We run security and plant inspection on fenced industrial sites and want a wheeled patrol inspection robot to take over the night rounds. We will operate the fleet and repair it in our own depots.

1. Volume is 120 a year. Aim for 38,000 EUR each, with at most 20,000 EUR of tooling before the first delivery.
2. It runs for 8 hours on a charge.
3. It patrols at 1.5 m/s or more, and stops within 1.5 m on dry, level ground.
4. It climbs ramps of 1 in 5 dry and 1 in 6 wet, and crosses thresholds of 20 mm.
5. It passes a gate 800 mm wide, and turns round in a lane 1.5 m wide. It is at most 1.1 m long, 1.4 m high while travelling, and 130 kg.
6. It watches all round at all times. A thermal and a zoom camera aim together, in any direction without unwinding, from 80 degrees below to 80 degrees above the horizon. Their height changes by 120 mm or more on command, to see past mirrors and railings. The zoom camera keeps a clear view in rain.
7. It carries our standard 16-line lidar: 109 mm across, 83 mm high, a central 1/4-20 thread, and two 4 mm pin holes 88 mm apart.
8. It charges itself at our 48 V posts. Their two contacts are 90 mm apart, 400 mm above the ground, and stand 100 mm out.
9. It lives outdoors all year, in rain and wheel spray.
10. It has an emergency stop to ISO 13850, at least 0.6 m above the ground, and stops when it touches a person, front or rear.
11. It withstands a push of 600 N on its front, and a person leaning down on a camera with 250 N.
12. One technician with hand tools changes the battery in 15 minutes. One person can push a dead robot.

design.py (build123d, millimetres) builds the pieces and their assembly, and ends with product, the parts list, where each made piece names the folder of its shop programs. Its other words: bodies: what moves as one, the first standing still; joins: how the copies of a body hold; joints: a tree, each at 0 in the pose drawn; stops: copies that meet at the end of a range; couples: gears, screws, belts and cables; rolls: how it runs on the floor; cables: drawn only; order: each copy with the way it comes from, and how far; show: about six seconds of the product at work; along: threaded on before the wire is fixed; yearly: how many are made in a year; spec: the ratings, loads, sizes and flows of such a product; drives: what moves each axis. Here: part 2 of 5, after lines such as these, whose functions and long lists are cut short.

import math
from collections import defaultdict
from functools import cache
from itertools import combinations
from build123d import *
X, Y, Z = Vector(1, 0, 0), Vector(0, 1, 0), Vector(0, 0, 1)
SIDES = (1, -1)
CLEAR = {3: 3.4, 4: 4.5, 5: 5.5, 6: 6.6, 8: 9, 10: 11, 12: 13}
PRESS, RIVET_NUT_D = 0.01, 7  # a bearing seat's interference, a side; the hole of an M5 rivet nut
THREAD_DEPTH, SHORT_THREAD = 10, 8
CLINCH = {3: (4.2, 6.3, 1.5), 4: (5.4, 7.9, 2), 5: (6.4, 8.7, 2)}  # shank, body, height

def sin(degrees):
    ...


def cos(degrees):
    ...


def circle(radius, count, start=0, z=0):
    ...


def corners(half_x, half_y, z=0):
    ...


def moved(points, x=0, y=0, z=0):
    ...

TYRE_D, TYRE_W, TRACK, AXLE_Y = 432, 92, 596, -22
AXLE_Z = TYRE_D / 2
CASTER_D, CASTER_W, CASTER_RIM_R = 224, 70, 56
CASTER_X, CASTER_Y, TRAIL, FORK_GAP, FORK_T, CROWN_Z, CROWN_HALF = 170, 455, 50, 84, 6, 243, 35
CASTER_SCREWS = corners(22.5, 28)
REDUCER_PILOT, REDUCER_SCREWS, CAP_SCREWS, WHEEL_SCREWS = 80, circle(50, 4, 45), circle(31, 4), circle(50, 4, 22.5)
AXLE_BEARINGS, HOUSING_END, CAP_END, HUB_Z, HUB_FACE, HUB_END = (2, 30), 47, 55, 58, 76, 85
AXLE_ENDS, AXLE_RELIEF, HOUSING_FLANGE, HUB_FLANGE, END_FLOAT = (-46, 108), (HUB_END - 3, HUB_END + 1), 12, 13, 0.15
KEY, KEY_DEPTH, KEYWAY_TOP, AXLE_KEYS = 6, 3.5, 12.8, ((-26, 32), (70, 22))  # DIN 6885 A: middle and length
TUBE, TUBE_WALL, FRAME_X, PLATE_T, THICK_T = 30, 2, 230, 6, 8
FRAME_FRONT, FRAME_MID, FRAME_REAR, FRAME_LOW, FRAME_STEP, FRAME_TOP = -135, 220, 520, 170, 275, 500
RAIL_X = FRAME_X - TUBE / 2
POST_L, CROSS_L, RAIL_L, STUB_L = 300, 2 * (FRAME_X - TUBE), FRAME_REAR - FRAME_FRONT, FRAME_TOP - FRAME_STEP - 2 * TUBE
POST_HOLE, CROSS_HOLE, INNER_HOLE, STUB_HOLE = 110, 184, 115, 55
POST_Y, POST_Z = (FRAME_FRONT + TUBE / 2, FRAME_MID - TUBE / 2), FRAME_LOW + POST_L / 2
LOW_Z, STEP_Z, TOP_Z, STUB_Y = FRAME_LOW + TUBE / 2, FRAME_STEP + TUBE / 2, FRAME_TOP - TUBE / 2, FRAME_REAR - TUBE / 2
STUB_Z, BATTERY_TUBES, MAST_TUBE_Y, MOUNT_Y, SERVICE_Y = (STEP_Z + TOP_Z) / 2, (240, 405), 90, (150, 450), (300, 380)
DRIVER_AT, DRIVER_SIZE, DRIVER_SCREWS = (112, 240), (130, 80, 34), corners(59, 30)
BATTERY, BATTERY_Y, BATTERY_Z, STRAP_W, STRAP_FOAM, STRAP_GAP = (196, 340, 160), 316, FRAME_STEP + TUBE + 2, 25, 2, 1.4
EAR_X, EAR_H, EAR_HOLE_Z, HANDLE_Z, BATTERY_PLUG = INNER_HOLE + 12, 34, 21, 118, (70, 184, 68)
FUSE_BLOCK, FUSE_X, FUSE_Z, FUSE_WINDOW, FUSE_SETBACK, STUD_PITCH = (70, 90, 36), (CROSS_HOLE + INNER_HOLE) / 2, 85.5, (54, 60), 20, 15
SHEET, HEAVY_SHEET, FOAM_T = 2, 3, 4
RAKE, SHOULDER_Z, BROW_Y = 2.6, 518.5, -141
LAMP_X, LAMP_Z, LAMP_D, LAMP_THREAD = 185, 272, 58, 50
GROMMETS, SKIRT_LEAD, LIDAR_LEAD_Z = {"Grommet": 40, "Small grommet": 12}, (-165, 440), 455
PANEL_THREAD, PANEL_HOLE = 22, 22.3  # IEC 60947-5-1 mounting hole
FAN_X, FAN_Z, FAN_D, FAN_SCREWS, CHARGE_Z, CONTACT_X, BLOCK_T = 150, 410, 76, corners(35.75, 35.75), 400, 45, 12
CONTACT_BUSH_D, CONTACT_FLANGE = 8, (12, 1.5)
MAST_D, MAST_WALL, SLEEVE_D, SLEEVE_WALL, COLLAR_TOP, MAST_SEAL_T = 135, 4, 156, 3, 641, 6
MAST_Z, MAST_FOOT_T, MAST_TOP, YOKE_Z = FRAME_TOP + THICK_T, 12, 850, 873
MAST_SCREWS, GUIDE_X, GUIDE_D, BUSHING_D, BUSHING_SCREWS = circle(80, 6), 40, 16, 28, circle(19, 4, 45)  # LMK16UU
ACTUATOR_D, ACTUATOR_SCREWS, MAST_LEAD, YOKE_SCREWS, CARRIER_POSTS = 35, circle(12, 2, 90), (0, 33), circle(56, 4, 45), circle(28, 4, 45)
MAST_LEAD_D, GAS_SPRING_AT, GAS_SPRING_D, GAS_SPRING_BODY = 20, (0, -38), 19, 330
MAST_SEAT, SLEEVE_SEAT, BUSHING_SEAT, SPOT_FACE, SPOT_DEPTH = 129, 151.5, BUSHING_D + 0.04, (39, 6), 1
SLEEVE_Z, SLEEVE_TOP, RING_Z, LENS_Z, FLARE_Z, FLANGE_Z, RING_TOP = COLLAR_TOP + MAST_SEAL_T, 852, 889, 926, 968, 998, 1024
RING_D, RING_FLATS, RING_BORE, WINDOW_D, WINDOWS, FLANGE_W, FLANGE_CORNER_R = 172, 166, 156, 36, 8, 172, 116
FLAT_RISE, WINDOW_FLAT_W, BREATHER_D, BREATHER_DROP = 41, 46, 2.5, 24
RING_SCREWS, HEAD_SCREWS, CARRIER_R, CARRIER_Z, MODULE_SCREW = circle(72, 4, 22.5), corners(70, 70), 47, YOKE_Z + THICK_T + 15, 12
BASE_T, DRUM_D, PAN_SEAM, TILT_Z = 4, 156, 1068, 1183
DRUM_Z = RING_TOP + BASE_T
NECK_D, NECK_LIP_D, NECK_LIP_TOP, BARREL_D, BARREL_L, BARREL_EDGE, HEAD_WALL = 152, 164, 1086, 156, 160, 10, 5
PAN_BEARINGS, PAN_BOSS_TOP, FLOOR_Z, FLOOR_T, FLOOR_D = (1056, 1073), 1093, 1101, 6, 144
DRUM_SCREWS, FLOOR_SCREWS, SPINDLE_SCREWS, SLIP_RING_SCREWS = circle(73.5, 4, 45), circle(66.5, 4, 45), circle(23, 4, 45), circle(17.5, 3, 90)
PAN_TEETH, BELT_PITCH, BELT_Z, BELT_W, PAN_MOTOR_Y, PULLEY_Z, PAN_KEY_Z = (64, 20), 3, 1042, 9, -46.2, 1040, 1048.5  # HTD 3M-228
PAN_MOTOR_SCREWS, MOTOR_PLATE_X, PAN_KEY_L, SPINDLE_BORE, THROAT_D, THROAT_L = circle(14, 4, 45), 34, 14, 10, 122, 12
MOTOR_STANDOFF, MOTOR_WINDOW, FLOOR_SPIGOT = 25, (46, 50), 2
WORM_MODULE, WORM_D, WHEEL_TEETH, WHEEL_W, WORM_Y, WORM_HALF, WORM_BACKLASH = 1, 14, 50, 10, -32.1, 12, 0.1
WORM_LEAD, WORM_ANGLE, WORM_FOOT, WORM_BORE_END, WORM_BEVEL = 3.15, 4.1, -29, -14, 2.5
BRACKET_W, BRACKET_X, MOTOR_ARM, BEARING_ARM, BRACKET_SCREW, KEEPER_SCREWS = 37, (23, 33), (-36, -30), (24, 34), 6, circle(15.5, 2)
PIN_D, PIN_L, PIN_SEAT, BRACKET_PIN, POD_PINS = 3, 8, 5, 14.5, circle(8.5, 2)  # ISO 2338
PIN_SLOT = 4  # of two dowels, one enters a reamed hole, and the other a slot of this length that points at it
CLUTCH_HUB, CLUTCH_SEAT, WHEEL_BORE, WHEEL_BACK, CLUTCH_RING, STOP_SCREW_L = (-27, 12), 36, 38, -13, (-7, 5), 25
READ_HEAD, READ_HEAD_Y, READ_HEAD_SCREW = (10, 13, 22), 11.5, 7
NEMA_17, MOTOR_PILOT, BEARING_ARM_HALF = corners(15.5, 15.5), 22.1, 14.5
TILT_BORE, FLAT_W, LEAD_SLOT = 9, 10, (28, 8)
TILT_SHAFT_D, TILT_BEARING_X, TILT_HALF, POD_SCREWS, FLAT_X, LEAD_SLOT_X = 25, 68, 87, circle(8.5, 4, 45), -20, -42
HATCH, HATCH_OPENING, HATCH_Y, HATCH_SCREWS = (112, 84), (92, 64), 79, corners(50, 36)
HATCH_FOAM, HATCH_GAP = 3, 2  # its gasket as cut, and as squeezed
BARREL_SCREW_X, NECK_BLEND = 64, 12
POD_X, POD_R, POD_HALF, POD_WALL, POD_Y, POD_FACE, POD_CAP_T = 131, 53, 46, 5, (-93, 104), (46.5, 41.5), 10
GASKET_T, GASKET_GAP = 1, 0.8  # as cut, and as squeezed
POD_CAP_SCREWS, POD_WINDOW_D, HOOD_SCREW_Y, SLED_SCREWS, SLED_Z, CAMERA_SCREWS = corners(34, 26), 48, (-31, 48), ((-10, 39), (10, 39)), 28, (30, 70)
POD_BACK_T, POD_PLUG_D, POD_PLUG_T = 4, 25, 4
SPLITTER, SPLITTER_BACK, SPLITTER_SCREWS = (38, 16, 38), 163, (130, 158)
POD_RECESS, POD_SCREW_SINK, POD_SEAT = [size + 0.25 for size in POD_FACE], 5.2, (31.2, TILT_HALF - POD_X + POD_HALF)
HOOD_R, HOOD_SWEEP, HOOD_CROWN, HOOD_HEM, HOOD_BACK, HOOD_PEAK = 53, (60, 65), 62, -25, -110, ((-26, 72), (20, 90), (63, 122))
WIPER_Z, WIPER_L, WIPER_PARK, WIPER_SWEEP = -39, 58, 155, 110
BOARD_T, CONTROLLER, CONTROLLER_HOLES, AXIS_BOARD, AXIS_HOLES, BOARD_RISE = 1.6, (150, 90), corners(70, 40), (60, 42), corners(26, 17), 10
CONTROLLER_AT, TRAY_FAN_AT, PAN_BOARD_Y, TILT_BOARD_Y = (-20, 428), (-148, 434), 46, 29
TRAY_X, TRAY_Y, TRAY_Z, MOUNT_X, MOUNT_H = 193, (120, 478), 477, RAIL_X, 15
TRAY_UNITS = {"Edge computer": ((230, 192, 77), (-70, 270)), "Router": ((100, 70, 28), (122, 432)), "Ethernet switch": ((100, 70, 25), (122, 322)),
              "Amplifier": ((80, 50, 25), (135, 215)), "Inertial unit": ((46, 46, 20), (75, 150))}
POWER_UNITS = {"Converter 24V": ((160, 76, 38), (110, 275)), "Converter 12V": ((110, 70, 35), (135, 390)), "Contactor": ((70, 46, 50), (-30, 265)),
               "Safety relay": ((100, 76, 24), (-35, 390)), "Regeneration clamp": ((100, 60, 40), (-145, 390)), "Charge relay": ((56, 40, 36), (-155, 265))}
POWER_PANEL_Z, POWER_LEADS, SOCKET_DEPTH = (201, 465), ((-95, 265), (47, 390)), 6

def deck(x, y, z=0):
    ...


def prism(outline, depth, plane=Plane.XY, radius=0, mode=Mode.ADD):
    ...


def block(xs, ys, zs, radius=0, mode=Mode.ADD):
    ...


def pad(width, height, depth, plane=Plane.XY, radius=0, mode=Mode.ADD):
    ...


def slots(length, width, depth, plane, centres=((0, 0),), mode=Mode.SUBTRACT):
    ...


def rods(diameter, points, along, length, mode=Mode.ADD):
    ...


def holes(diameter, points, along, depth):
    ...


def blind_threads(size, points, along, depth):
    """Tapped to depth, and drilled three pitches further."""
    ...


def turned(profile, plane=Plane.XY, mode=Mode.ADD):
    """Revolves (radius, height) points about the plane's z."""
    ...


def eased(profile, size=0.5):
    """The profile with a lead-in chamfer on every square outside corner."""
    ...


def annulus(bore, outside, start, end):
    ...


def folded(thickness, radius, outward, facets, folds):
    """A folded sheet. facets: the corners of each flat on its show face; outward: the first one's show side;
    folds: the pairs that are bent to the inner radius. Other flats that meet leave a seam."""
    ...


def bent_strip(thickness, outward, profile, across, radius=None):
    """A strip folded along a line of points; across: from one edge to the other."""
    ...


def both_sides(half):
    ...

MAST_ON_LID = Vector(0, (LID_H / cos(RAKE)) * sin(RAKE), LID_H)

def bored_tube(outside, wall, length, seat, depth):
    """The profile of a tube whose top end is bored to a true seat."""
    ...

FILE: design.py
@cache
def make_motor_plate():
    """About the axle, with x toward the rear."""
    with BuildPart() as part:
        block((FRAME_FRONT + TUBE - AXLE_Y, FRAME_MID - TUBE - AXLE_Y), (FRAME_LOW - AXLE_Z, 290 - AXLE_Z), (0, PLATE_T))
        holes(REDUCER_PILOT + 0.3, [(0, 0, 0)], Z, PLATE_T)
        holes(CLEAR[6], REDUCER_SCREWS, Z, PLATE_T)
        holes(4, moved(DRIVER_SCREWS, DRIVER_AT[0] - AXLE_Y, DRIVER_AT[1] - AXLE_Z), Z, PLATE_T)
    return part.part


@cache
def make_mast_plate():
    with BuildPart() as part:
        pad(210, 2 * MAST_TUBE_Y + 10, THICK_T, radius=8)
        holes(132, [(0, 0, 0)], Z, THICK_T)
        holes(8, MAST_SCREWS, Z, THICK_T)
    return part.part


@cache
def make_caster_plate():
    with BuildPart() as part:
        pad(CROSS_L, STUB_Y - BATTERY_TUBES[1] - TUBE, THICK_T)
        for s in SIDES:
            holes(54.3, [(s * CASTER_X, 0, 0)], Z, THICK_T)
            holes(6, moved(CASTER_SCREWS, s * CASTER_X), Z, THICK_T)
    return part.part


# About the middle of the battery's underside
STRAP_Y, FUSE_Y = (y - BATTERY_Y for y in BATTERY_TUBES)
BATTERY_HOLES = [Vector(s * x, y, 0) for s in SIDES for x, y in ((INNER_HOLE, STRAP_Y), (INNER_HOLE, FUSE_Y), (CROSS_HOLE, FUSE_Y))]
EAR_HOLES = [Vector(s * INNER_HOLE, BATTERY[1] / 2 - SHEET, EAR_HOLE_Z) for s in SIDES]
STRAP_HALF, STRAP_TOP = BATTERY[0] / 2 + SHEET + 1, BATTERY[2] + STRAP_GAP + SHEET


@cache
def make_battery_tray():
    """The battery slides in from the rear as far as two tabs, to which its ears are screwed; a lip stops it in a crash."""
    front, rear, tab, wing, low = -BATTERY[1] / 2 - 2 * SHEET, EAR_HOLES[0].Y, BATTERY[0] / 2 + 5, CROSS_HOLE + 12, -SHEET
    half = [(EAR_X, front), (EAR_X, FUSE_Y - TUBE / 2), (wing, FUSE_Y - TUBE / 2), (wing, FUSE_Y + TUBE / 2), (EAR_X, FUSE_Y + TUBE / 2), (EAR_X, rear), (tab, rear), (tab, rear - 16)]
    facets = {"base": both_sides([(x, y, low) for x, y in half]), "lip": both_sides([(EAR_X, front, low), (EAR_X, front, 16)])}
    facets |= {s: [(s * x, rear, z) for x, z in ((tab, low), (EAR_X, low), (EAR_X, EAR_H), (tab, EAR_H))] for s in SIDES}
    with BuildPart() as part:
        folded(SHEET, SHEET, -Z, facets, [("base", "lip"), *[("base", s) for s in SIDES]])
        holes(CLEAR[5], BATTERY_HOLES, -Z, SHEET)
        holes(CLINCH[5][0], EAR_HOLES, -Y, SHEET)
        slots(260, 130, SHEET, Plane((0, -10, low), Y, Z))
    return part.part


@cache
def make_battery_strap():
    half, top = STRAP_HALF, STRAP_TOP
    with BuildPart() as part:
        bent_strip(SHEET, Z, [(-EAR_X, 0, SHEET), (-half, 0, SHEET), (-half, 0, top), (half, 0, top), (half, 0, SHEET), (EAR_X, 0, SHEET)], Y * STRAP_W)
        holes(CLEAR[5], [(s * INNER_HOLE, 0, 0) for s in SIDES], Z, SHEET)
    return part.part


FUSE_SEAT = Plane((0, FUSE_SETBACK, FUSE_Z), -X, Y)


@cache
def make_fuse_bracket():
    """It holds a fuse block toward the rear panel; the leads come through its window."""
    foot, half, top = CROSS_HOLE - FUSE_X + 10, FUSE_BLOCK[0] / 2, FUSE_Z + FUSE_BLOCK[1] / 2
    with BuildPart() as part:
        folded(SHEET, SHEET, -Z, {"foot": both_sides([(foot, -12, 0), (foot, 10, 0), (half, 14, 0), (half, FUSE_SETBACK, 0)]),
                                  "upright": both_sides([(half, FUSE_SETBACK, 0), (half, FUSE_SETBACK, top)])}, [("foot", "upright")])
        holes(CLEAR[5], [(s * (CROSS_HOLE - FUSE_X), 0, 0) for s in SIDES], Z, SHEET)
        pad(*FUSE_WINDOW, -SHEET, FUSE_SEAT, 3, Mode.SUBTRACT)
        holes(CLEAR[4], [FUSE_SEAT.from_local_coords(p) for p in unit_screws(FUSE_BLOCK)], -Y, SHEET)
    return part.part


def unit_screws(size):
    """Four screws under a long unit, two under a short one."""
    points = corners(size[0] / 2 - 9, size[1] / 2 - 9)
    return points if size[0] > 120 else points[::3]


TRAY_EAR_Z = FRAME_TOP + MOUNT_H + SHEET
TRAY_HOLES = [Vector(s * MOUNT_X, y, TRAY_EAR_Z) for s in SIDES for y in MOUNT_Y]


@cache
def make_electronics_tray():
    middle, ear = sum(TRAY_Y) / 2, MOUNT_X + 9
    line = [(-ear, TRAY_EAR_Z), (-TRAY_X, TRAY_EAR_Z), (-TRAY_X, TRAY_Z), (TRAY_X, TRAY_Z), (TRAY_X, TRAY_EAR_Z), (ear, TRAY_EAR_Z)]
    with BuildPart() as part:
        bent_strip(SHEET, Z, [(x, middle, z) for x, z in line], Y * (TRAY_Y[1] - TRAY_Y[0]))
        holes(CLEAR[5], TRAY_HOLES, -Z, SHEET)
        holes(CLEAR[4], [p for size, at in TRAY_UNITS.values() for p in moved(unit_screws(size), *at, TRAY_Z)], -Z, SHEET)
        holes(CLINCH[3][0], moved(CONTROLLER_HOLES, *CONTROLLER_AT, TRAY_Z), -Z, SHEET)
        holes(FAN_D, [(*TRAY_FAN_AT, TRAY_Z)], -Z, SHEET)
        holes(CLEAR[4], moved(FAN_SCREWS, *TRAY_FAN_AT, TRAY_Z), -Z, SHEET)
    return part.part


POWER_HOLES = [Vector(s * RAIL_X, POST_Z + k * POST_HOLE, 0) for s in SIDES for k in SIDES]


@cache
def make_power_panel():
    """A bulkhead between the vented nose and the units on its rear face. x across, y up, z toward the tail."""
    with BuildPart() as part:
        block((3 - FRAME_X, FRAME_X - 3), POWER_PANEL_Z, (0, SHEET), 4)
        holes(CLEAR[5], POWER_HOLES, Z, SHEET)
        holes(CLEAR[4], [p for size, at in POWER_UNITS.values() for p in moved(unit_screws(size), *at)], Z, SHEET)
        holes(GROMMETS["Grommet"], [(x, z, 0) for x, z in POWER_LEADS], Z, SHEET)
    return part.part


SERVICE_UNITS = ((310, 440), (355, 440))


@cache
def make_service_panel():
    with BuildPart() as part:
        pad(112, 90, HEAVY_SHEET, Plane((0, sum(SERVICE_Y) / 2, FRAME_TOP - 45), Y, X), 4)
        holes(CLEAR[5], [(0, y, TOP_Z) for y in SERVICE_Y], X, HEAVY_SHEET)
        holes(PANEL_HOLE, [(0, y, z) for y, z in SERVICE_UNITS], X, HEAVY_SHEET)
    return part.part


# ---- Axles and casters


def threaded_end(relief, end):
    """M16 beyond a relief groove, and a centre hole."""
    return [(6.5, relief[0]), (6.5, relief[1]), (8, relief[1]), (8, end - 1.5), (6.5, end), (2, end), (0, end - 2)]


SEAT_25, SLIP_25, SLIP_20 = 12.5 + PRESS / 2, 12.49, 9.99
AXLE_PROFILE = eased([(0, AXLE_ENDS[0]), (9.99, AXLE_ENDS[0]), (9.99, -2), (SEAT_25, -2), (SEAT_25, 17), (16, 17), (16, AXLE_BEARINGS[1]), (SEAT_25, AXLE_BEARINGS[1]), (SEAT_25, HUB_Z), (9.99, HUB_Z),
                      (9.99, AXLE_RELIEF[0]), *threaded_end(AXLE_RELIEF, AXLE_ENDS[1])])
HOUSING_PROFILE = eased([(22, -2.5), (REDUCER_PILOT / 2, -2.5), (REDUCER_PILOT / 2, 0), (56, 0), (56, HOUSING_FLANGE), (36, HOUSING_FLANGE), (36, HOUSING_END), (26 - PRESS, HOUSING_END), (26 - PRESS, AXLE_BEARINGS[0]), (22, AXLE_BEARINGS[0])])
CAP_NOSE = AXLE_BEARINGS[1] + 15 + END_FLOAT
CAP_PROFILE = eased([(18, CAP_NOSE), (25.96, CAP_NOSE), (25.96, HOUSING_END), (36, HOUSING_END), (36, CAP_END), (20, CAP_END), (20, CAP_END - 7), (18, CAP_END - 7)], 0.4)
HUB_PROFILE = eased([(10, HUB_Z), (20, HUB_Z), (20, HUB_FACE - HUB_FLANGE), (60, HUB_FACE - HUB_FLANGE), (60, HUB_FACE), (25, HUB_FACE), (25, HUB_END), (10, HUB_END)])


def keyway(radius, middle, length):
    """Tight on its key, as P9."""
    slots(length, KEY - 2 * PRESS, KEY_DEPTH, Plane((radius - KEY_DEPTH, 0, middle), Z, X))


@cache
def make_axle():
    with BuildPart() as part:
        turned(AXLE_PROFILE)
        for middle, length in AXLE_KEYS:
            keyway(10, middle, length)
    return part.part


@cache
def make_axle_housing():
    """Two 6205 bearings in one bore."""
    with BuildPart() as part:
        turned(HOUSING_PROFILE)
        holes(6, REDUCER_SCREWS, Z, HOUSING_FLANGE)
        blind_threads(4, moved(CAP_SCREWS, z=HOUSING_END), -Z, THREAD_DEPTH)
    return part.part


@cache
def make_bearing_cap():
    with BuildPart() as part:
        turned(CAP_PROFILE)
        holes(CLEAR[4], moved(CAP_SCREWS, z=CAP_END), -Z, CAP_END - HOUSING_END)
    return part.part


@cache
def make_hub():
    """Four M10 on a circle of 100, spigot 50."""
    with BuildPart() as part:
        turned(HUB_PROFILE)
        block((0, KEYWAY_TOP), (-KEY / 2, KEY / 2), (HUB_Z, HUB_END), mode=Mode.SUBTRACT)
        holes(10, moved(WHEEL_SCREWS, z=HUB_FACE), -Z, HUB_FLANGE)
    return part.part


# About the swivel, from the caster plate's underside
SWIVEL_BEARINGS, SWIVEL_FLANGE, SWIVEL_TOP, KINGPIN_RELIEF, KINGPIN_TOP = (-10, 20), 10, 32, (30, 34), 54
CROWN_TOP = CROWN_Z + FORK_T - FRAME_STEP
SWIVEL_PROFILE = eased([(21 - PRESS, -10), (45, -10), (45, 0), (27, 0), (27, SWIVEL_TOP), (21 - PRESS, SWIVEL_TOP), (21 - PRESS, SWIVEL_BEARINGS[1]), (18, SWIVEL_BEARINGS[1]), (18, 2), (21 - PRESS, 2)])
KINGPIN_PROFILE = eased([(0, CROWN_TOP - FORK_T), (12, CROWN_TOP - FORK_T), (12, CROWN_TOP), (20, CROWN_TOP), (20, CROWN_TOP + 6), (13, CROWN_TOP + 6), (13, -10), (SLIP_20, -10),
                         (SLIP_20, KINGPIN_RELIEF[0]), *threaded_end(KINGPIN_RELIEF, KINGPIN_TOP)], 0.4)
SWIVEL_SPACER_PROFILE = eased(annulus(20.1, 26, SWIVEL_BEARINGS[0] + 12, SWIVEL_BEARINGS[1]), 0.3)


@cache
def make_swivel_housing():
    """Two 6004 bearings, with a rib between them."""
    with BuildPart() as part:
        turned(SWIVEL_PROFILE)
        holes(CLEAR[6], CASTER_SCREWS, -Z, SWIVEL_FLANGE)
    return part.part


@cache
def make_swivel_spacer():
    """As long as the housing's rib, so that the nut clamps the inner rings and not the balls."""
    with BuildPart() as part:
        turned(SWIVEL_SPACER_PROFILE)
    return part.part


@cache
def make_kingpin():
    with BuildPart() as part:
        turned(KINGPIN_PROFILE)
    return part.part


@cache
def make_fork_crown():
    with BuildPart() as part:
        pad(FORK_GAP + 4 * FORK_T, 2 * CROWN_HALF + 6, FORK_T, radius=5)
        holes(24.3, [(0, 0, 0)], Z, FORK_T)
    return part.part


@cache
def make_fork_leg():
    """About the wheel's bolt."""
    top = CROWN_Z - CASTER_D / 2
    with BuildPart() as part:
        with BuildSketch(Plane.YZ) as leg:
            Polygon((-TRAIL - CROWN_HALF, top), (-TRAIL + CROWN_HALF, top), (21, -16), (-14, -16), align=None)
            fillet(leg.vertices().group_by(Axis.Y)[0], 12)
            Circle(CLEAR[12] / 2, mode=Mode.SUBTRACT)
        extrude(amount=FORK_T)
    return part.part


# ---- Mast

MAST_L = MAST_TOP - MAST_Z - MAST_FOOT_T
GUIDES = [Vector(s * GUIDE_X, 0, 0) for s in SIDES]
BUSHING_HOLES = [g + p for g in GUIDES for p in BUSHING_SCREWS]


MAST_PROFILE = bored_tube(MAST_D, MAST_WALL, MAST_L, MAST_SEAT, THICK_T)
SLEEVE_PROFILE = bored_tube(SLEEVE_D, SLEEVE_WALL, SLEEVE_TOP - SLEEVE_Z, SLEEVE_SEAT, 9)


@cache
def make_mast_tube():
    with BuildPart() as part:
        turned(MAST_PROFILE)
    return part.part


def guide_plate(diameter, thickness):
    rods(diameter, [(0, 0, 0)], Z, thickness)
    holes(BUSHING_D - 3, GUIDES, Z, thickness)
    holes(MAST_LEAD_D, [MAST_LEAD], Z, thickness)


def bushing_seats(level, inward, thickness):
    """Spot-faced, bored and tapped once foot and head are welded to the tube, so that the four bushings stand in line."""
    for guide in moved(GUIDES, z=level):
        pad(SPOT_FACE[0], SPOT_FACE[0], SPOT_DEPTH, Plane(guide, X, inward), SPOT_FACE[1], Mode.SUBTRACT)
    holes(BUSHING_SEAT, moved(GUIDES, z=level), inward, thickness)
    holes(4, moved(BUSHING_HOLES, z=level), inward, thickness)


def mast_foot_blank():
    with BuildPart() as part:
        guide_plate(182, MAST_FOOT_T)
        holes(CLEAR[8], MAST_SCREWS, Z, MAST_FOOT_T)
        holes(CLEAR[5], ACTUATOR_SCREWS, Z, MAST_FOOT_T)
        holes(10, [(0, 0, 0)], Z, MAST_FOOT_T)
        holes(8, [GAS_SPRING_AT], Z, MAST_FOOT_T)
    return part.part


@cache
def make_mast_foot():
    blank = mast_foot_blank()
    with BuildPart() as part:
        add(blank)
        bushing_seats(0, Z, MAST_FOOT_T)
    return part.part


def mast_head_blank():
    with BuildPart() as part:
        guide_plate(MAST_SEAT - 0.3, THICK_T)
        holes(ACTUATOR_D + 0.6, [(0, 0, 0)], Z, THICK_T)
        holes(GAS_SPRING_D + 3, [GAS_SPRING_AT], Z, THICK_T)
    return part.part


@cache
def make_mast_head():
    blank = mast_head_blank()
    with BuildPart() as part:
        add(blank)
        bushing_seats(THICK_T, -Z, THICK_T)
    return part.part


@cache
def make_lift_yoke():
    """Screwed to the actuator's rod, which holds the mast both ways; a gas spring carries half of the weight on it"""
    with BuildPart() as part:
        rods(128, [(0, 0, 0)], Z, THICK_T)
        holes(CLEAR[8], [(0, 0, 0), *GUIDES, GAS_SPRING_AT], Z, THICK_T)
        holes(MAST_LEAD_D, [MAST_LEAD], Z, THICK_T)
        holes(5, YOKE_SCREWS, Z, THICK_T)
        holes(4, CARRIER_POSTS, Z, THICK_T)
    return part.part


COLLAR_L = COLLAR_TOP - deck(*MAST_ON_LID).Z


@cache
def make_mast_collar():
    """Mitred to stand upright on the raked lid."""
    with BuildPart() as part:
        turned(annulus(SLEEVE_D - 2 * MAST_WALL, SLEEVE_D, -10, COLLAR_L))
        split(bisect_by=Plane(Rot(RAKE, 0, 0)))
    return part.part


@cache
def make_mast_seal():
    """A foam wiper that slides on the fixed tube; the sleeve lands on it."""
    with BuildPart() as part:
        turned(annulus(MAST_D - 1.2, SLEEVE_D - 1, 0, MAST_SEAL_T))
    return part.part


@cache
def make_mast_sleeve():
    with BuildPart() as part:
        turned(SLEEVE_PROFILE)
    return part.part


# The camera ring and its foot, from the seam between them
FOOT_LOW = SLEEVE_TOP - RING_Z
RING_FOOT_PROFILE = eased([(71, FOOT_LOW - 8), (SLEEVE_SEAT / 2 - 0.1, FOOT_LOW - 8), (SLEEVE_SEAT / 2 - 0.1, FOOT_LOW), (SLEEVE_D / 2, FOOT_LOW), (85, FOOT_LOW + 18), (85, 0), (66, 0), (66, 3), (62, 3), (62, 0),
                           (50, 0), (50, -THICK_T), (71, -THICK_T)])
RING_PROFILE = eased([(66.1, 0), (RING_D / 2, 0), (RING_D / 2, FLARE_Z - RING_Z), (FLANGE_CORNER_R, FLANGE_Z - RING_Z), (FLANGE_CORNER_R, RING_TOP - RING_Z),
                      (RING_BORE / 2, RING_TOP - RING_Z), (RING_BORE / 2, 8), (66.1, 8)])
LENS_H = LENS_Z - RING_Z
LENS_WAYS = circle(1, WINDOWS, -90)
FACETS = circle(RING_FLATS / 2 / cos(180 / WINDOWS), WINDOWS, 180 / WINDOWS)


@cache
def make_ring_foot():
    """The ring's eight flats run on down it."""
    with BuildPart() as part:
        turned(RING_FOOT_PROFILE)
        prism(FACETS, 60, Plane.XY.offset(FOOT_LOW - 10), mode=Mode.INTERSECT)
        holes(CLEAR[5], YOKE_SCREWS, -Z, THICK_T)
        blind_threads(4, RING_SCREWS, -Z, THREAD_DEPTH)
    return part.part


@cache
def make_camera_ring():
    """Eight arched flats with a window each, and a flare that is squared off into the head's flange."""
    with BuildPart() as part:
        turned(RING_PROFILE)
        pad(FLANGE_W + 0.2, FLANGE_W + 0.2, RING_TOP - RING_Z, mode=Mode.INTERSECT)
        for way in LENS_WAYS:
            slots(2 * (LENS_H + FLAT_RISE), WINDOW_FLAT_W, 5, Plane(way * (RING_FLATS / 2), Z, way))
            holes(WINDOW_D + 0.2, [way * (RING_FLATS / 2) + Z * LENS_H], -way, 2)
            holes(WINDOW_D - 6, [way * (RING_FLATS / 2) + Z * LENS_H], -way, 8)
        holes(BREATHER_D, [LENS_WAYS[0] * (RING_FLATS / 2) + Z * (LENS_H - BREATHER_DROP)], Y, 6)
        holes(CLEAR[4], RING_SCREWS, Z, 8)
        blind_threads(6, moved(HEAD_SCREWS, z=RING_TOP - RING_Z), -Z, 14)
    return part.part


MODULE_H = LENS_Z - CARRIER_Z


@cache
def make_camera_carrier():
    tabs = {k: [way * CARRIER_R + Z.cross(way) * a + Z * z for a, z in ((-16, 0), (16, 0), (16, MODULE_H + 17), (-16, MODULE_H + 17))] for k, way in enumerate(LENS_WAYS)}
    base = [way * CARRIER_R + Z.cross(way) * a + way * depth for way in LENS_WAYS for a, depth in ((-16, -7), (-16, 0), (16, 0), (16, -7))]
    with BuildPart() as part:
        folded(HEAVY_SHEET, HEAVY_SHEET, -Z, {"base": base, **tabs}, [("base", k) for k in tabs])
        slots(48, 24, HEAVY_SHEET, Plane((0, 13, 0), Y, Z))
        holes(CLEAR[4], CARRIER_POSTS, Z, HEAVY_SHEET)
        for way in LENS_WAYS:
            holes(3, [way * CARRIER_R + Z * (MODULE_H + k * MODULE_SCREW) for k in SIDES], -way, HEAVY_SHEET)
            holes(10, [way * CARRIER_R + Z * MODULE_H], -way, HEAVY_SHEET)
    return part.part


# ---- Pan

MOTOR_PLATE_SCREWS = [Vector(s * MOTOR_PLATE_X, PAN_MOTOR_Y, 0) for s in SIDES]
PAN_BOARD_HOLES, TILT_BOARD_HOLES = moved(AXIS_HOLES, y=PAN_BOARD_Y), moved(AXIS_HOLES, y=TILT_BOARD_Y)


@cache
def make_head_plate():
    """It goes on last, over the pan motor; the belt can be tensioned through the two holes beside the window."""
    with BuildPart() as part:
        rods(2 * FLANGE_CORNER_R, [(0, 0, 0)], Z, BASE_T)
        pad(FLANGE_W, FLANGE_W, BASE_T, mode=Mode.INTERSECT)
        holes(CLEAR[6], HEAD_SCREWS, Z, BASE_T)
        holes(CLEAR[4], DRUM_SCREWS, Z, BASE_T)
        holes(14, [(0, 0, 0)], Z, BASE_T)
        pad(*MOTOR_WINDOW, BASE_T, Plane((0, PAN_MOTOR_Y, 0)), 4, Mode.SUBTRACT)
        holes(3, SLIP_RING_SCREWS + PAN_BOARD_HOLES, Z, BASE_T)
        holes(9, MOTOR_PLATE_SCREWS, Z, BASE_T)
    return part.part


def from_level(level, profile):
    return [(r, z - level) for r, z in profile]


PAN_BASE_PROFILE = eased(from_level(DRUM_Z, [
    (69, DRUM_Z), (DRUM_D / 2, DRUM_Z), (DRUM_D / 2, PAN_SEAM), (70.5, PAN_SEAM), (70.5, PAN_SEAM + 4), (30, PAN_SEAM + 4), (30, PAN_BOSS_TOP), (23.5 - PRESS, PAN_BOSS_TOP),
    (23.5 - PRESS, PAN_BEARINGS[1]), (20, PAN_BEARINGS[1]), (20, PAN_BEARINGS[0] + 12), (23.5 - PRESS, PAN_BEARINGS[0] + 12), (23.5 - PRESS, PAN_BEARINGS[0]), (69, PAN_BEARINGS[0])]))
SPINDLE_PROFILE = eased(from_level(FLOOR_Z, [
    (SPINDLE_BORE / 2, DRUM_Z + 1), (10, DRUM_Z + 1), (10, PULLEY_Z - 1), (9.2, PULLEY_Z - 1), (9.2, PULLEY_Z + 1), (SLIP_25, PULLEY_Z + 1), (SLIP_25, PAN_BEARINGS[1] + 12), (16, PAN_BEARINGS[1] + 12),
    (16, FLOOR_Z - FLOOR_T), (30, FLOOR_Z - FLOOR_T), (30, FLOOR_Z), (10, FLOOR_Z), (10, FLOOR_Z + 4), (SPINDLE_BORE / 2, FLOOR_Z + 4)]), 0.4)
PAN_SPACER_PROFILE = eased(annulus(25.1, 31, 0, PAN_BEARINGS[1] - PAN_BEARINGS[0] - 12), 0.3)
STANDOFF_HOLES = moved(MOTOR_PLATE_SCREWS, z=PAN_BEARINGS[0] - DRUM_Z)


@cache
def make_pan_base():
    """Two 6005 bearings and a lip seal in its boss."""
    with BuildPart() as part:
        turned(PAN_BASE_PROFILE)
        blind_threads(4, DRUM_SCREWS, Z, THREAD_DEPTH)
        blind_threads(4, STANDOFF_HOLES, Z, SHORT_THREAD)
    return part.part


@cache
def make_pan_spacer():
    """As long as the base's rib, so that the nut clamps the inner rings and not the balls"""
    with BuildPart() as part:
        turned(PAN_SPACER_PROFILE)
    return part.part


@cache
def make_pan_spindle():
    with BuildPart() as part:
        turned(SPINDLE_PROFILE)
        keyway(12.5, PAN_KEY_Z - FLOOR_Z, PAN_KEY_L)
        holes(4, SPINDLE_SCREWS, -Z, FLOOR_T)
    return part.part


@cache
def make_pan_motor_plate():
    """Its slots tension the belt"""
    with BuildPart() as part:
        prism(both_sides([(16, 18), (MOTOR_PLATE_X + 7, 10), (MOTOR_PLATE_X + 7, -7), (16, -18)]), SHEET, radius=4)
        holes(22.3, [(0, 0, 0)], Z, SHEET)
        holes(CLEAR[3], PAN_MOTOR_SCREWS, Z, SHEET)
        slots(8, CLEAR[4], SHEET, Plane((0, 0, 0), Y, Z), [(0, s * MOTOR_PLATE_X) for s in SIDES])
    return part.part


BRACKET_HOLES, BRACKET_PINS = ([Vector(sum(BRACKET_X) / 2, k * y, 0) for k in SIDES] for y in (BRACKET_SCREW, BRACKET_PIN))
FLOOR_PILOT, SPINDLE_PILOT = THROAT_D - 0.15, 20.04
FLOOR_PIN_HOLE, FLOOR_PIN_SLOT = moved(BRACKET_PINS, 0, WORM_Y, FLOOR_T)


def neck_floor_blank():
    with BuildPart() as part:
        turned(annulus(18, FLOOR_D, 0, FLOOR_T))
        holes(CLEAR[4], FLOOR_SCREWS + SPINDLE_SCREWS, Z, FLOOR_T)
        holes(CLEAR[5], moved(BRACKET_HOLES, y=WORM_Y), Z, FLOOR_T)
        holes(3, TILT_BOARD_HOLES, Z, FLOOR_T)
    return part.part

@cache
def make_neck_floor():
    """A spigot in the housing's throat and two dowels in the bracket set the worm's distance from its wheel"""
    blank = neck_floor_blank()
    with BuildPart() as part:
        add(blank)
        turned(annulus(FLOOR_PILOT, FLOOR_D + 2, FLOOR_T - FLOOR_SPIGOT, FLOOR_T), mode=Mode.SUBTRACT)
        holes(SPINDLE_PILOT, [(0, 0, 0)], Z, FLOOR_T)
        holes(PIN_D, [FLOOR_PIN_HOLE], -Z, FLOOR_T)
        slots(PIN_SLOT, PIN_D, FLOOR_T, Plane(FLOOR_PIN_SLOT, Y, -Z))
    return part.part


# ---- Tilt; all about the point where the pan and tilt axes meet

NECK_LOW, NECK_SEAT = PAN_SEAM + 1 - TILT_Z, FLOOR_Z + FLOOR_T - TILT_Z
FLOOR_SEAT, CHEEK_X = NECK_SEAT - FLOOR_SPIGOT, BARREL_L / 2 - 6


def head_body(stock=0):
    """The housing's outside; stock is left on the faces that are machined."""
    lip, half = NECK_LIP_TOP - TILT_Z, BARREL_L / 2
    with BuildPart() as part:
        with BuildSketch() as barrel:
            Rectangle(BARREL_L, BARREL_D / 2, align=(Align.CENTER, Align.MIN))
            fillet(barrel.vertices().group_by(Axis.Y)[-1], BARREL_EDGE)
        revolve(axis=Axis.X)
        turned([(0, NECK_LOW - stock), (NECK_LIP_D / 2, NECK_LOW - stock), (NECK_LIP_D / 2, lip), (NECK_D / 2, lip + 7), (NECK_D / 2, 0), (0, 0)], Plane(Rot(0, 0, 90)))
        fillet(part.edges().filter_by(GeomType.BSPLINE), NECK_BLEND)
        with BuildSketch(Plane.XZ.offset(-HATCH_Y - stock)):
            RectangleRounded(*HATCH, 8)
        extrude(amount=22, taper=-2)
        if stock:
            rods(BARREL_D - 2 * BARREL_EDGE, [(-half - stock, 0, 0)], X, BARREL_L + 2 * stock)
    return part.part


def head_room(stock=0):
    """What the casting's core leaves hollow."""
    flange, throat = FLOOR_SEAT + THROAT_L, THROAT_D / 2
    with BuildPart() as part:
        rods(BARREL_D - 2 * HEAD_WALL, [(-CHEEK_X, 0, 0)], X, 2 * CHEEK_X)
        fillet(part.edges().filter_by(GeomType.CIRCLE), BARREL_EDGE - HEAD_WALL)
        split(bisect_by=Plane.XY.offset(flange))
        turned([(0, NECK_LOW - 30), (FLOOR_D / 2 + 0.2 - stock, NECK_LOW - 30), (FLOOR_D / 2 + 0.2 - stock, FLOOR_SEAT - stock), (throat - stock, FLOOR_SEAT - stock),
                (throat - stock, flange - stock), (throat + 1, flange + 1), (NECK_D / 2 - HEAD_WALL, flange + 8), (NECK_D / 2 - HEAD_WALL, 0), (0, 0)], Plane(Rot(0, 0, 90)))
        for s in SIDES:
            turned([(0, TILT_BEARING_X - 4), (24, TILT_BEARING_X - 4), (32, CHEEK_X), (0, CHEEK_X)], Plane((0, 0, 0), Y, X * s), Mode.SUBTRACT)
        pad(*HATCH_OPENING, 60, Plane((0, 50, 0), X, Y), 12)
        holes(14, [(p.X, 52, p.Y) for p in HATCH_SCREWS], Y, 60)
    return part.part


HATCH_HOLES = [Vector(p.X, HATCH_Y, p.Y) for p in HATCH_SCREWS]
BARREL_HOLES = [Vector(s * BARREL_SCREW_X, -BARREL_D / 2, 0) for s in SIDES]


@cache
def make_head_housing():
    """A 6805 bearing and a lip seal sit in each cheek."""
    body, room = head_body(), head_room()
    with BuildPart() as part:
        add(body)
        add(room, mode=Mode.SUBTRACT)
        for s in SIDES:
            holes(37 - 2 * PRESS, [(s * TILT_BEARING_X, 0, 0)], X * s, 15)
            holes(32, [(s * TILT_BEARING_X, 0, 0)], X * -s, 6)
        blind_threads(4, moved(FLOOR_SCREWS, z=FLOOR_SEAT), Z, SHORT_THREAD)
        blind_threads(3, HATCH_HOLES, -Y, SHORT_THREAD)
        holes(3, BARREL_HOLES, Y, HEAD_WALL + 1)
    return part.part


@cache
def make_head_hatch():
    with BuildPart() as part:
        pad(*HATCH, SHEET, radius=8)
        holes(CLEAR[3], HATCH_SCREWS, Z, SHEET)
    return part.part


@cache
def make_hatch_gasket():
    """Closed-cell foam, soft enough for the thin hatch to press it between its four screws"""
    with BuildPart() as part:
        pad(*HATCH, HATCH_FOAM, radius=8)
        pad(*HATCH_OPENING, HATCH_FOAM, radius=12, mode=Mode.SUBTRACT)
        holes(CLEAR[3], HATCH_SCREWS, Z, HATCH_FOAM)
    return part.part


WORM_BEARING_Z, BRACKET_THREAD = BEARING_ARM[1] - 7, 12
READ_HEAD_HOLES = [Vector(BRACKET_X[0], READ_HEAD_Y, k * READ_HEAD_SCREW) for k in SIDES]
BRACKET_OUTLINE = [(BRACKET_X[0], NECK_SEAT), (BRACKET_X[1], NECK_SEAT), (BRACKET_X[1], BEARING_ARM[1]), (-21, BEARING_ARM[1]), (-21, BEARING_ARM[0]), (BRACKET_X[0], BEARING_ARM[0]),
                   (BRACKET_X[0], MOTOR_ARM[1]), (-21, MOTOR_ARM[1]), (-21, MOTOR_ARM[0]), (BRACKET_X[0], MOTOR_ARM[0])]


def bracket_profile():
    with BuildSketch(Plane.XZ) as profile:
        Polygon(*BRACKET_OUTLINE, align=None)
        fillet([v for v in profile.vertices() if abs(v.X - BRACKET_X[0]) < 0.01 and v.Y > NECK_SEAT + 1], 4.2)
    return profile.sketch


@cache
def make_worm_bracket():
    """About the worm's axis. It takes a NEMA 17 motor and a 608 bearing"""
    with BuildPart() as part:
        extrude(bracket_profile(), BRACKET_W / 2, both=True)
        for s in SIDES:
            block((-30, BRACKET_X[0]), sorted((s * BEARING_ARM_HALF, s * 30)), (BEARING_ARM[0] - 5, BEARING_ARM[1]), 4, Mode.SUBTRACT)
        holes(MOTOR_PILOT, [(0, 0, MOTOR_ARM[0])], Z, MOTOR_ARM[1] - MOTOR_ARM[0])
        holes(CLEAR[3], moved(NEMA_17, z=MOTOR_ARM[0]), Z, 12)
        holes(22 - PRESS, [(0, 0, WORM_BEARING_Z)], Z, 7)
        holes(18, [(0, 0, BEARING_ARM[0])], Z, 7)
        holes(4, moved(KEEPER_SCREWS, z=BEARING_ARM[0]), Z, BEARING_ARM[1] - BEARING_ARM[0])
        blind_threads(5, moved(BRACKET_HOLES, z=NECK_SEAT), Z, BRACKET_THREAD)
        holes(PIN_D, moved(BRACKET_PINS, z=NECK_SEAT), Z, PIN_SEAT + 1)
        holes(CLEAR[3], READ_HEAD_HOLES, X, BRACKET_X[1] - BRACKET_X[0])
    return part.part


@cache
def make_bearing_keeper():
    """Holds the worm's bearing against its thrust"""
    with BuildPart() as part:
        pad(42, 2 * BEARING_ARM_HALF, HEAVY_SHEET, radius=4)
        holes(18, [(0, 0, 0)], Z, HEAVY_SHEET)
        holes(CLEAR[4], KEEPER_SCREWS, Z, HEAVY_SHEET)
    return part.part


WORM_ROOT, WORM_TIP, WORM_GRUB_Z = WORM_D / 2 - 1.25 * WORM_MODULE, WORM_D / 2 + WORM_MODULE, -23
WORM_GAP = WORM_LEAD / 2 + WORM_BACKLASH - 2.5 * WORM_MODULE * math.tan(math.radians(20))  # at the root
WORM_RELIEF, WORM_TOP = (BEARING_ARM[1] - 1, BEARING_ARM[1] + 1), BEARING_ARM[1] + 11
WORM_PROFILE = eased([(0, WORM_BORE_END + 1.5), (2.4, WORM_BORE_END + 0.6), (2.4, WORM_BORE_END), (2.5, WORM_BORE_END), (2.5, WORM_FOOT), (5.5, WORM_FOOT),
                      (5.5, -WORM_HALF), (WORM_TIP, WORM_BEVEL - WORM_HALF), (WORM_TIP, WORM_HALF - WORM_BEVEL), (5.5, WORM_HALF), (5.5, WORM_BEARING_Z), (3.99, WORM_BEARING_Z),
                      (3.99, WORM_RELIEF[0]), (3.1, WORM_RELIEF[0]), (3.1, WORM_RELIEF[1]), (4, WORM_RELIEF[1]), (4, WORM_TOP - 0.8), (3.2, WORM_TOP), (1, WORM_TOP), (0, WORM_TOP - 1)], 0.3)


@cache
def make_worm():
    """Single start, right-handed. Both ends are bevelled to below the root, so that the thread runs out without a feather edge"""
    flank = (WORM_TIP + 0.2 - WORM_ROOT) * math.tan(math.radians(20))
    with BuildSketch(Plane.XZ) as gap:
        Polygon((WORM_ROOT, -WORM_GAP / 2), (WORM_TIP + 0.2, -WORM_GAP / 2 - flank), (WORM_TIP + 0.2, WORM_GAP / 2 + flank), (WORM_ROOT, WORM_GAP / 2), align=None)
    one_turn = Solid.sweep(gap.sketch.face(), Edge.make_helix(WORM_LEAD, WORM_LEAD, WORM_D / 2), is_frenet=True)
    with BuildPart() as part:
        turned(WORM_PROFILE, Plane(Rot(0, 0, 45)))
        for k in range(-5, 5):
            add(Pos(0, 0, (k - 0.25) * WORM_LEAD) * one_turn, mode=Mode.SUBTRACT)
        holes(3, [(0, 0, WORM_GRUB_Z)], Y, 6)
    return part.part


WHEEL_R = WORM_MODULE * WHEEL_TEETH / 2 / cos(WORM_ANGLE)
WHEEL_TIP = round(WHEEL_R + WORM_MODULE, 2)
WHEEL_PROFILE = eased([(WHEEL_BORE / 2, WHEEL_BACK), (22, WHEEL_BACK), (22, -WHEEL_W / 2), (WHEEL_TIP, -WHEEL_W / 2), (WHEEL_TIP, WHEEL_W / 2), (WHEEL_BORE / 2, WHEEL_W / 2)], 0.3)
CLUTCH_COLLAR_R, CLUTCH_PILOT_R = 21, WHEEL_BORE / 2 - 0.02
CLUTCH_HUB_PROFILE = eased([(TILT_SHAFT_D / 2 + 0.01, CLUTCH_HUB[0]), (CLUTCH_COLLAR_R, CLUTCH_HUB[0]), (CLUTCH_COLLAR_R, WHEEL_BACK), (CLUTCH_PILOT_R, WHEEL_BACK), (CLUTCH_PILOT_R, CLUTCH_RING[0]),
                            (CLUTCH_SEAT / 2, CLUTCH_RING[0]), (CLUTCH_SEAT / 2, CLUTCH_HUB[1]), (TILT_SHAFT_D / 2 + 0.01, CLUTCH_HUB[1])], 0.3)


@cache
def make_worm_wheel():
    """Involute teeth at the worm's lead angle. It sits on a tolerance ring that slips at 8 Nm, so a tooth never bears more than 320 N"""
    base = WHEEL_R * cos(20)

    def half_tooth(r):
        roll = math.acos(min(base / r, 1))
        return 90 / WHEEL_TEETH + math.degrees(math.tan(math.radians(20)) - math.radians(20) - math.tan(roll) + roll)

    radii = [WHEEL_R + WORM_MODULE * f for f in (-1.25, -0.5, 0.3, 1.2)]
    twist = math.degrees(WHEEL_W * math.tan(math.radians(WORM_ANGLE)) / WHEEL_R)
    flank = [(r, 180 / WHEEL_TEETH - half_tooth(r)) for r in radii]
    ends = [Wire.make_polygon([(r * cos(a + k * twist * 0.6), r * sin(a + k * twist * 0.6), k * WHEEL_W * 0.6) for r, a in flank + [(r, -a) for r, a in reversed(flank)]]) for k in SIDES]
    gap = Solid.make_loft(ends, ruled=True)
    with BuildPart() as part:
        turned(WHEEL_PROFILE)
        add([Rot(0, 0, 360 * (k + 0.5) / WHEEL_TEETH) * gap for k in range(WHEEL_TEETH)], mode=Mode.SUBTRACT)
    return part.part


@cache
def make_clutch_hub():
    """Its set screw stands out, and meets the worm's bracket before pods that are forced round can wind up their leads"""
    with BuildPart() as part:
        turned(CLUTCH_HUB_PROFILE)
        holes(6, [(0, 0, FLAT_X)], X, CLUTCH_COLLAR_R + 1)
    return part.part


TILT_SHAFT_PROFILE = eased(annulus(TILT_BORE, TILT_SHAFT_D - 0.02, -TILT_HALF, TILT_HALF))
SPACER_L = POD_X - POD_HALF - TILT_BEARING_X - 7
SPACER_PROFILE = eased([(12.5, 0), (14.3, 0), (14.3, 1), (15, 1), (15, SPACER_L), (12.5, SPACER_L)], 0.3)


@cache
def make_tilt_shaft():
    """A flat for the hub's set screw, a slot that lets the pod leads into its bore, and two dowels at each end that aim the pods alike"""
    with BuildPart() as part:
        turned(TILT_SHAFT_PROFILE)
        block((TILT_SHAFT_D / 2 - 1, 15), (-10, 10), (FLAT_X - FLAT_W / 2, FLAT_X + FLAT_W / 2), mode=Mode.SUBTRACT)
        slots(*LEAD_SLOT, 12, Plane((1, 0, LEAD_SLOT_X), Z, X))
        for s in SIDES:
            blind_threads(3, moved(POD_SCREWS, z=s * TILT_HALF), Z * -s, SHORT_THREAD)
            holes(PIN_D, moved(POD_PINS, z=s * TILT_HALF), Z * -s, PIN_SEAT + 1)
    return part.part


@cache
def make_tilt_spacer():
    """The lip seal runs on it. An O-ring between it and the pod seals the shaft's end, takes up the tolerances and preloads the bearing"""
    with BuildPart() as part:
        turned(SPACER_PROFILE)
    return part.part


# ---- Pods. Their flat pieces lie with x across, y up and z forward


def pod_outline(radius=POD_R, half=POD_HALF):
    with BuildSketch() as sketch:
        Circle(radius)
        Rectangle(2 * half, 2 * radius + 2, mode=Mode.INTERSECT)
    return sketch.sketch


def pod_section():
    outside, inside = pod_outline(), pod_outline(POD_R - 4, POD_HALF - POD_WALL)
    with BuildSketch() as room:
        add(inside)
        with Locations(*[(p.X * 1.12, p.Y * 1.16) for p in POD_CAP_SCREWS]):
            Circle(10, mode=Mode.SUBTRACT)
    with BuildSketch() as sketch:
        add(outside)
        add(room.sketch, mode=Mode.SUBTRACT)
    return sketch.sketch


POD_HUB, (POD_PIN_HOLE, POD_PIN_SLOT) = ([Vector(-POD_HALF, p.Y, p.X) for p in points] for points in (POD_SCREWS, POD_PINS))


@cache
def make_pod_tube():
    """About the tilt axis, along -z to the rear; the head is on its -x side."""
    with BuildPart() as part:
        extrude(Pos(0, 0, -POD_Y[1]) * pod_section(), POD_Y[1] - POD_Y[0])
        holes(POD_SEAT[0], [(-POD_HALF, 0, 0)], X, POD_SEAT[1])
        holes(TILT_BORE, [(-POD_HALF, 0, 0)], X, POD_WALL)
        holes(CLEAR[3], POD_HUB, X, POD_WALL)
        holes(PIN_D, [POD_PIN_HOLE], X, POD_WALL)
        slots(PIN_SLOT, PIN_D, POD_WALL, Plane(POD_PIN_SLOT, Z, X))
        holes(POD_PLUG_D, [(POD_HALF, 0, 0)], -X, POD_WALL)
        holes(3, [(POD_HALF, 0, -y) for y in HOOD_SCREW_Y], -X, POD_WALL)
        for y, way in zip(POD_Y, (-Z, Z)):
            blind_threads(3, moved(POD_CAP_SCREWS, z=-y), way, SHORT_THREAD)
    return part.part


@cache
def make_pod_plug():
    """Closes the hole through which the pod is screwed on"""
    with BuildPart() as part:
        rods(POD_PLUG_D, [(0, 0, 0)], Z, POD_PLUG_T)
    return part.part


@cache
def make_pod_gasket():
    with BuildPart() as part:
        extrude(pod_section(), GASKET_T)
        holes(CLEAR[3], POD_CAP_SCREWS, Z, GASKET_T)
    return part.part


@cache
def make_pod_front():
    with BuildPart() as part:
        extrude(pod_outline(), POD_CAP_T)
        extrude(Pos(0, 0, POD_CAP_T - SHEET) * pod_outline(*POD_RECESS), SHEET, mode=Mode.SUBTRACT)
        holes(POD_WINDOW_D - 4, [(0, 0, 0)], Z, POD_CAP_T)
        holes(CLEAR[3], POD_CAP_SCREWS, Z, POD_CAP_T)
        holes(6, moved(POD_CAP_SCREWS, z=POD_CAP_T - POD_SCREW_SINK), Z, POD_SCREW_SINK)
        holes(3, SLED_SCREWS, Z, POD_CAP_T)
        holes(8, [(0, WIPER_Z, 0)], Z, POD_CAP_T)
    return part.part


@cache
def make_pod_back():
    with BuildPart() as part:
        extrude(pod_outline(), POD_BACK_T)
        holes(CLEAR[3], POD_CAP_SCREWS, Z, POD_BACK_T)
    return part.part


def pod_face():
    extrude(pod_outline(*POD_FACE), SHEET)
    holes(POD_WINDOW_D + 0.2, [(0, 0, 0)], Z, SHEET)


@cache
def make_thermal_face():
    with BuildPart() as part:
        pod_face()
    return part.part


@cache
def make_camera_face():
    with BuildPart() as part:
        pod_face()
        holes(4, [(0, WIPER_Z, 0)], Z, SHEET)
    return part.part


@cache
def make_camera_sled():
    """From the pod front's inner face"""
    with BuildPart() as part:
        bent_strip(SHEET, -Y, [(0, SLED_Z, -SPLITTER_BACK - 2), (0, SLED_Z, 0), (0, 45, 0)], X * 32)
        holes(CLEAR[3], SLED_SCREWS, -Z, SHEET)
        holes(CLEAR[3], [(0, SLED_Z, -back) for back in CAMERA_SCREWS + SPLITTER_SCREWS], Y, SHEET)
    return part.part


HOOD_SIDE, HOOD_FOLD = POD_HALF + SHEET, 90 - HOOD_SWEEP[0]
HOOD_LAND = (HOOD_SIDE - 2 * SHEET * (1 - cos(HOOD_FOLD)) - HOOD_R * sin(HOOD_SWEEP[0])) / sin(HOOD_FOLD)  # the flat between fold and roll
HOOD_EAVE = HOOD_CROWN - HOOD_R * (1 - cos(HOOD_SWEEP[0])) - HOOD_LAND * cos(HOOD_FOLD) - 2 * SHEET * sin(HOOD_FOLD)


@cache
def make_left_hood():
    """A sunshade over the pod's top and outer side, with a peak over the window."""
    with BuildLine(Plane.XY.offset(HOOD_BACK)) as section:
        side = Line((HOOD_SIDE, HOOD_HEM), (HOOD_SIDE, HOOD_EAVE))
        fold = JernArc(side @ 1, side % 1, 2 * SHEET, HOOD_FOLD)
        land = Line(fold @ 1, fold @ 1 + (fold % 1) * HOOD_LAND)
        JernArc(land @ 1, land % 1, HOOD_R, sum(HOOD_SWEEP))
    with BuildSketch(Plane.YZ.offset(-HOOD_R)) as side_view:
        with BuildLine():
            ThreePointArc(*HOOD_PEAK)
            Polyline(HOOD_PEAK[2], (HOOD_PEAK[2][0], HOOD_BACK - 1), (HOOD_PEAK[0][0], HOOD_BACK - 1), HOOD_PEAK[0])
        make_face()
    within_peak = Solid.extrude(side_view.sketch.face(), X * 2 * HOOD_R)
    with BuildPart() as part:
        for edge in section.line.edges():
            skin = Face.extrude(edge, Z * (HOOD_PEAK[2][1] - HOOD_BACK)).intersect(within_peak).face()
            thicken(skin, -SHEET, normal_override=Vector(*tuple(edge @ 0.5)[:2]))
        holes(CLEAR[3], [(POD_HALF, 0, -y) for y in HOOD_SCREW_Y], X, SHEET)
    return part.part


@cache
def make_right_hood():
    left = make_left_hood()
    with BuildPart() as part:
        mirror(left, Plane.YZ)
    return part.part


def bare_board(size, points):
    pad(*size, BOARD_T, radius=3)
    holes(3.2, points, Z, BOARD_T)


@cache
def make_controller_board():
    with BuildPart() as part:
        bare_board(CONTROLLER, CONTROLLER_HOLES)
    return part.part


@cache
def make_axis_board():
    with BuildPart() as part:
        bare_board(AXIS_BOARD, AXIS_HOLES)
    return part.part


# ---- Standard parts

SCREW_HEADS = {"ISO4762": {3: (5.5, 3), 4: (7, 4), 5: (8.5, 5), 6: (10, 6), 8: (13, 8), 10: (16, 10)}, "ISO7380": {3: (5.7, 1.65), 4: (7.6, 2.2), 5: (9.5, 2.75)}}
BEARINGS = {"6205": (25, 52, 15), "6005": (25, 47, 12), "6004": (20, 42, 12), "6805": (25, 37, 7), "608": (8, 22, 7)}


def hexagon(flats, start, height, mode=Mode.ADD):
    prism(circle(flats / 2 / cos(30), 6), height, Plane.XY.offset(start), mode=mode)


def shank(size, length):
    tip = min(0.12 * size, 0.6)
    return [(0, -length), (size / 2 - tip, -length), (size / 2, tip - length)]


@cache
def make_screw(size, length):
    head, height = SCREW_HEADS["ISO4762"][size]
    with BuildPart() as part:
        turned([*shank(size, length), (size / 2, 0), (head / 2, 0), (head / 2, 0.9 * height), (0.45 * head, height), (0, height)])
        hexagon(0.8 * size, 0.45 * height, height, Mode.SUBTRACT)
    return part.part


@cache
def make_button_screw(size, length):
    head, height = SCREW_HEADS["ISO7380"][size]
    with BuildPart() as part:
        turned([*shank(size, length), (size / 2, 0), (head / 2, 0), (head / 2, 0.15 * height), (0.45 * head, 0.4 * height), (0.4 * size, height), (0, height)])
        hexagon(0.6 * size, 0.4 * height, height, Mode.SUBTRACT)
    return part.part


@cache
def make_set_screw(size, length):
    with BuildPart() as part:
        turned([*shank(size, length), (size / 2, 0), (0, 0)])
        hexagon(size / 2, -0.39 * length, length, Mode.SUBTRACT)
    return part.part


@cache
def make_contact_screw():
    with BuildPart() as part:
        turned([*shank(4, 25), (2, -2.48), (4.48, 0), (0, 0)])
        hexagon(2.5, -1.76, 2, Mode.SUBTRACT)
    return part.part


def hex_bolt(size, length, flats, height):
    with BuildPart() as part:
        turned([*shank(size, length), (size / 2, 0), (0, 0)])
        hexagon(flats, 0, height)
    return part.part


def make_caster_bolt():
    return hex_bolt(12, 120, 18, 7.5)


def make_roller_bolt():
    return hex_bolt(8, 55, 13, 5.3)


@cache
def make_lidar_screw():
    with BuildPart() as part:
        turned([*shank(6.35, 16), (3.175, 0), (4.75, 0), (4.75, 6.35), (0, 6.35)])
        hexagon(4.76, 3, 4, Mode.SUBTRACT)
    return part.part


def nut(size, flats, height, insert=0):
    with BuildPart() as part:
        hexagon(flats, 0, height)
        edge = min(flats * 0.05, height * 0.3)
        turned([(0, 0), (flats / 2, 0), (flats * 0.58, edge), (flats * 0.58, height - edge), (flats / 2, height), (0, height)], mode=Mode.INTERSECT)
        if insert:
            turned([(0, height), (0.47 * flats, height), (0.4 * flats, insert), (0, insert)])
        holes(size, [(0, 0, 0)], Z, 30)
    return part.part


def make_lock_nut_m16():
    return nut(16, 24, 14.8, 19.6)


def make_lock_nut_m12():
    return nut(12, 18, 10.8, 14.4)


def make_contact_nut():
    return nut(4, 7, 3.2, 5)


def make_lock_nut_m8():
    return nut(8, 13, 6.8, 9.2)


def make_spindle_nut():
    with BuildPart() as part:
        turned([(10, 0), (14, 0), (16, 1), (16, 7), (14, 9.6), (10, 9.6)])
        with PolarLocations(16, 4):
            Box(4, 4, 20, mode=Mode.SUBTRACT)
    return part.part


def make_panel_nut():
    return nut(PANEL_THREAD, 28, 5)


def ring(profile):
    with BuildPart() as part:
        turned(profile)
    return part.part


def make_lamp_nut():
    return nut(LAMP_THREAD, 60, 8)


def make_axle_washer():
    return ring(annulus(17, 30, 0, 3))


def make_stop_washer():
    return ring(annulus(8.4, 24, 0, 2))


def make_dowel():
    return ring(eased(annulus(0, 4, 0, 10), 0.4))


def make_small_dowel():
    return ring(eased(annulus(0, PIN_D, 0, PIN_L), 0.3))


def make_contact_bush():
    """It carries the screw's preload and the current through the plastic block."""
    flange, thickness = CONTACT_FLANGE
    return ring([(2.15, -BLOCK_T), (CONTACT_BUSH_D / 2, -BLOCK_T), (CONTACT_BUSH_D / 2, 0), (flange / 2, 0), (flange / 2, thickness), (2.15, thickness)])


def make_spring_washer():
    return ring(annulus(4.3, 9, 0, 0.5))


def make_pod_o_ring():
    with BuildPart() as part:
        Torus(13.75, 1.25)
    return part.part


def make_tolerance_ring():
    """Its waves, drawn as a plain band, are squeezed by 0.08 between hub and wheel"""
    return ring(annulus(CLUTCH_SEAT - 8 * PRESS, WHEEL_BORE + 8 * PRESS, *CLUTCH_RING))


def make_strap_foam():
    with BuildPart() as part:
        pad(BATTERY[0] - 10, STRAP_W - 5, STRAP_FOAM)
    return part.part


@cache
def make_clinch_nut(size):
    neck, body, height = CLINCH[size]
    return ring([(size / 2, -0.9), (neck / 2, -0.9), (neck / 2, 0), (body / 2, 0), (body / 2, height), (size / 2, height)])


def make_rivet_nut():
    return ring([(2.5, -12), (RIVET_NUT_D / 2 - 0.4, -12), (RIVET_NUT_D / 2, -11), (RIVET_NUT_D / 2, 0), (2.5, 0)])


def grommet(hole):
    rim, lip = hole / 2 + 0.9, 1.5
    return ring([(0.4 * hole, -SHEET - lip), (rim, -SHEET - lip), (rim, -SHEET), (hole / 2, -SHEET), (hole / 2, 0), (rim + 1, 0), (rim + 1, lip), (0.4 * hole, lip)])


def snap_bush(plate):
    """Its slit legs snap out behind the plate."""
    wall, bore, barb = MAST_LEAD_D / 2 - 0.15, MAST_LEAD_D / 2 - 1.4, -plate - 0.3
    with BuildPart() as part:
        turned([(bore, barb - 2.5), (wall - 0.3, barb - 2.5), (wall + 0.65, barb), (wall, barb), (wall, 0), (wall + 1.7, 0), (wall + 1.7, 1.5), (bore, 1.5)])
        with Locations((0, 0, -1)):
            with PolarLocations(bore, 6):
                Box(6, 2, plate + 3, align=(Align.CENTER, Align.CENTER, Align.MAX), mode=Mode.SUBTRACT)
    return part.part


def make_mast_bush():
    return snap_bush(THICK_T)
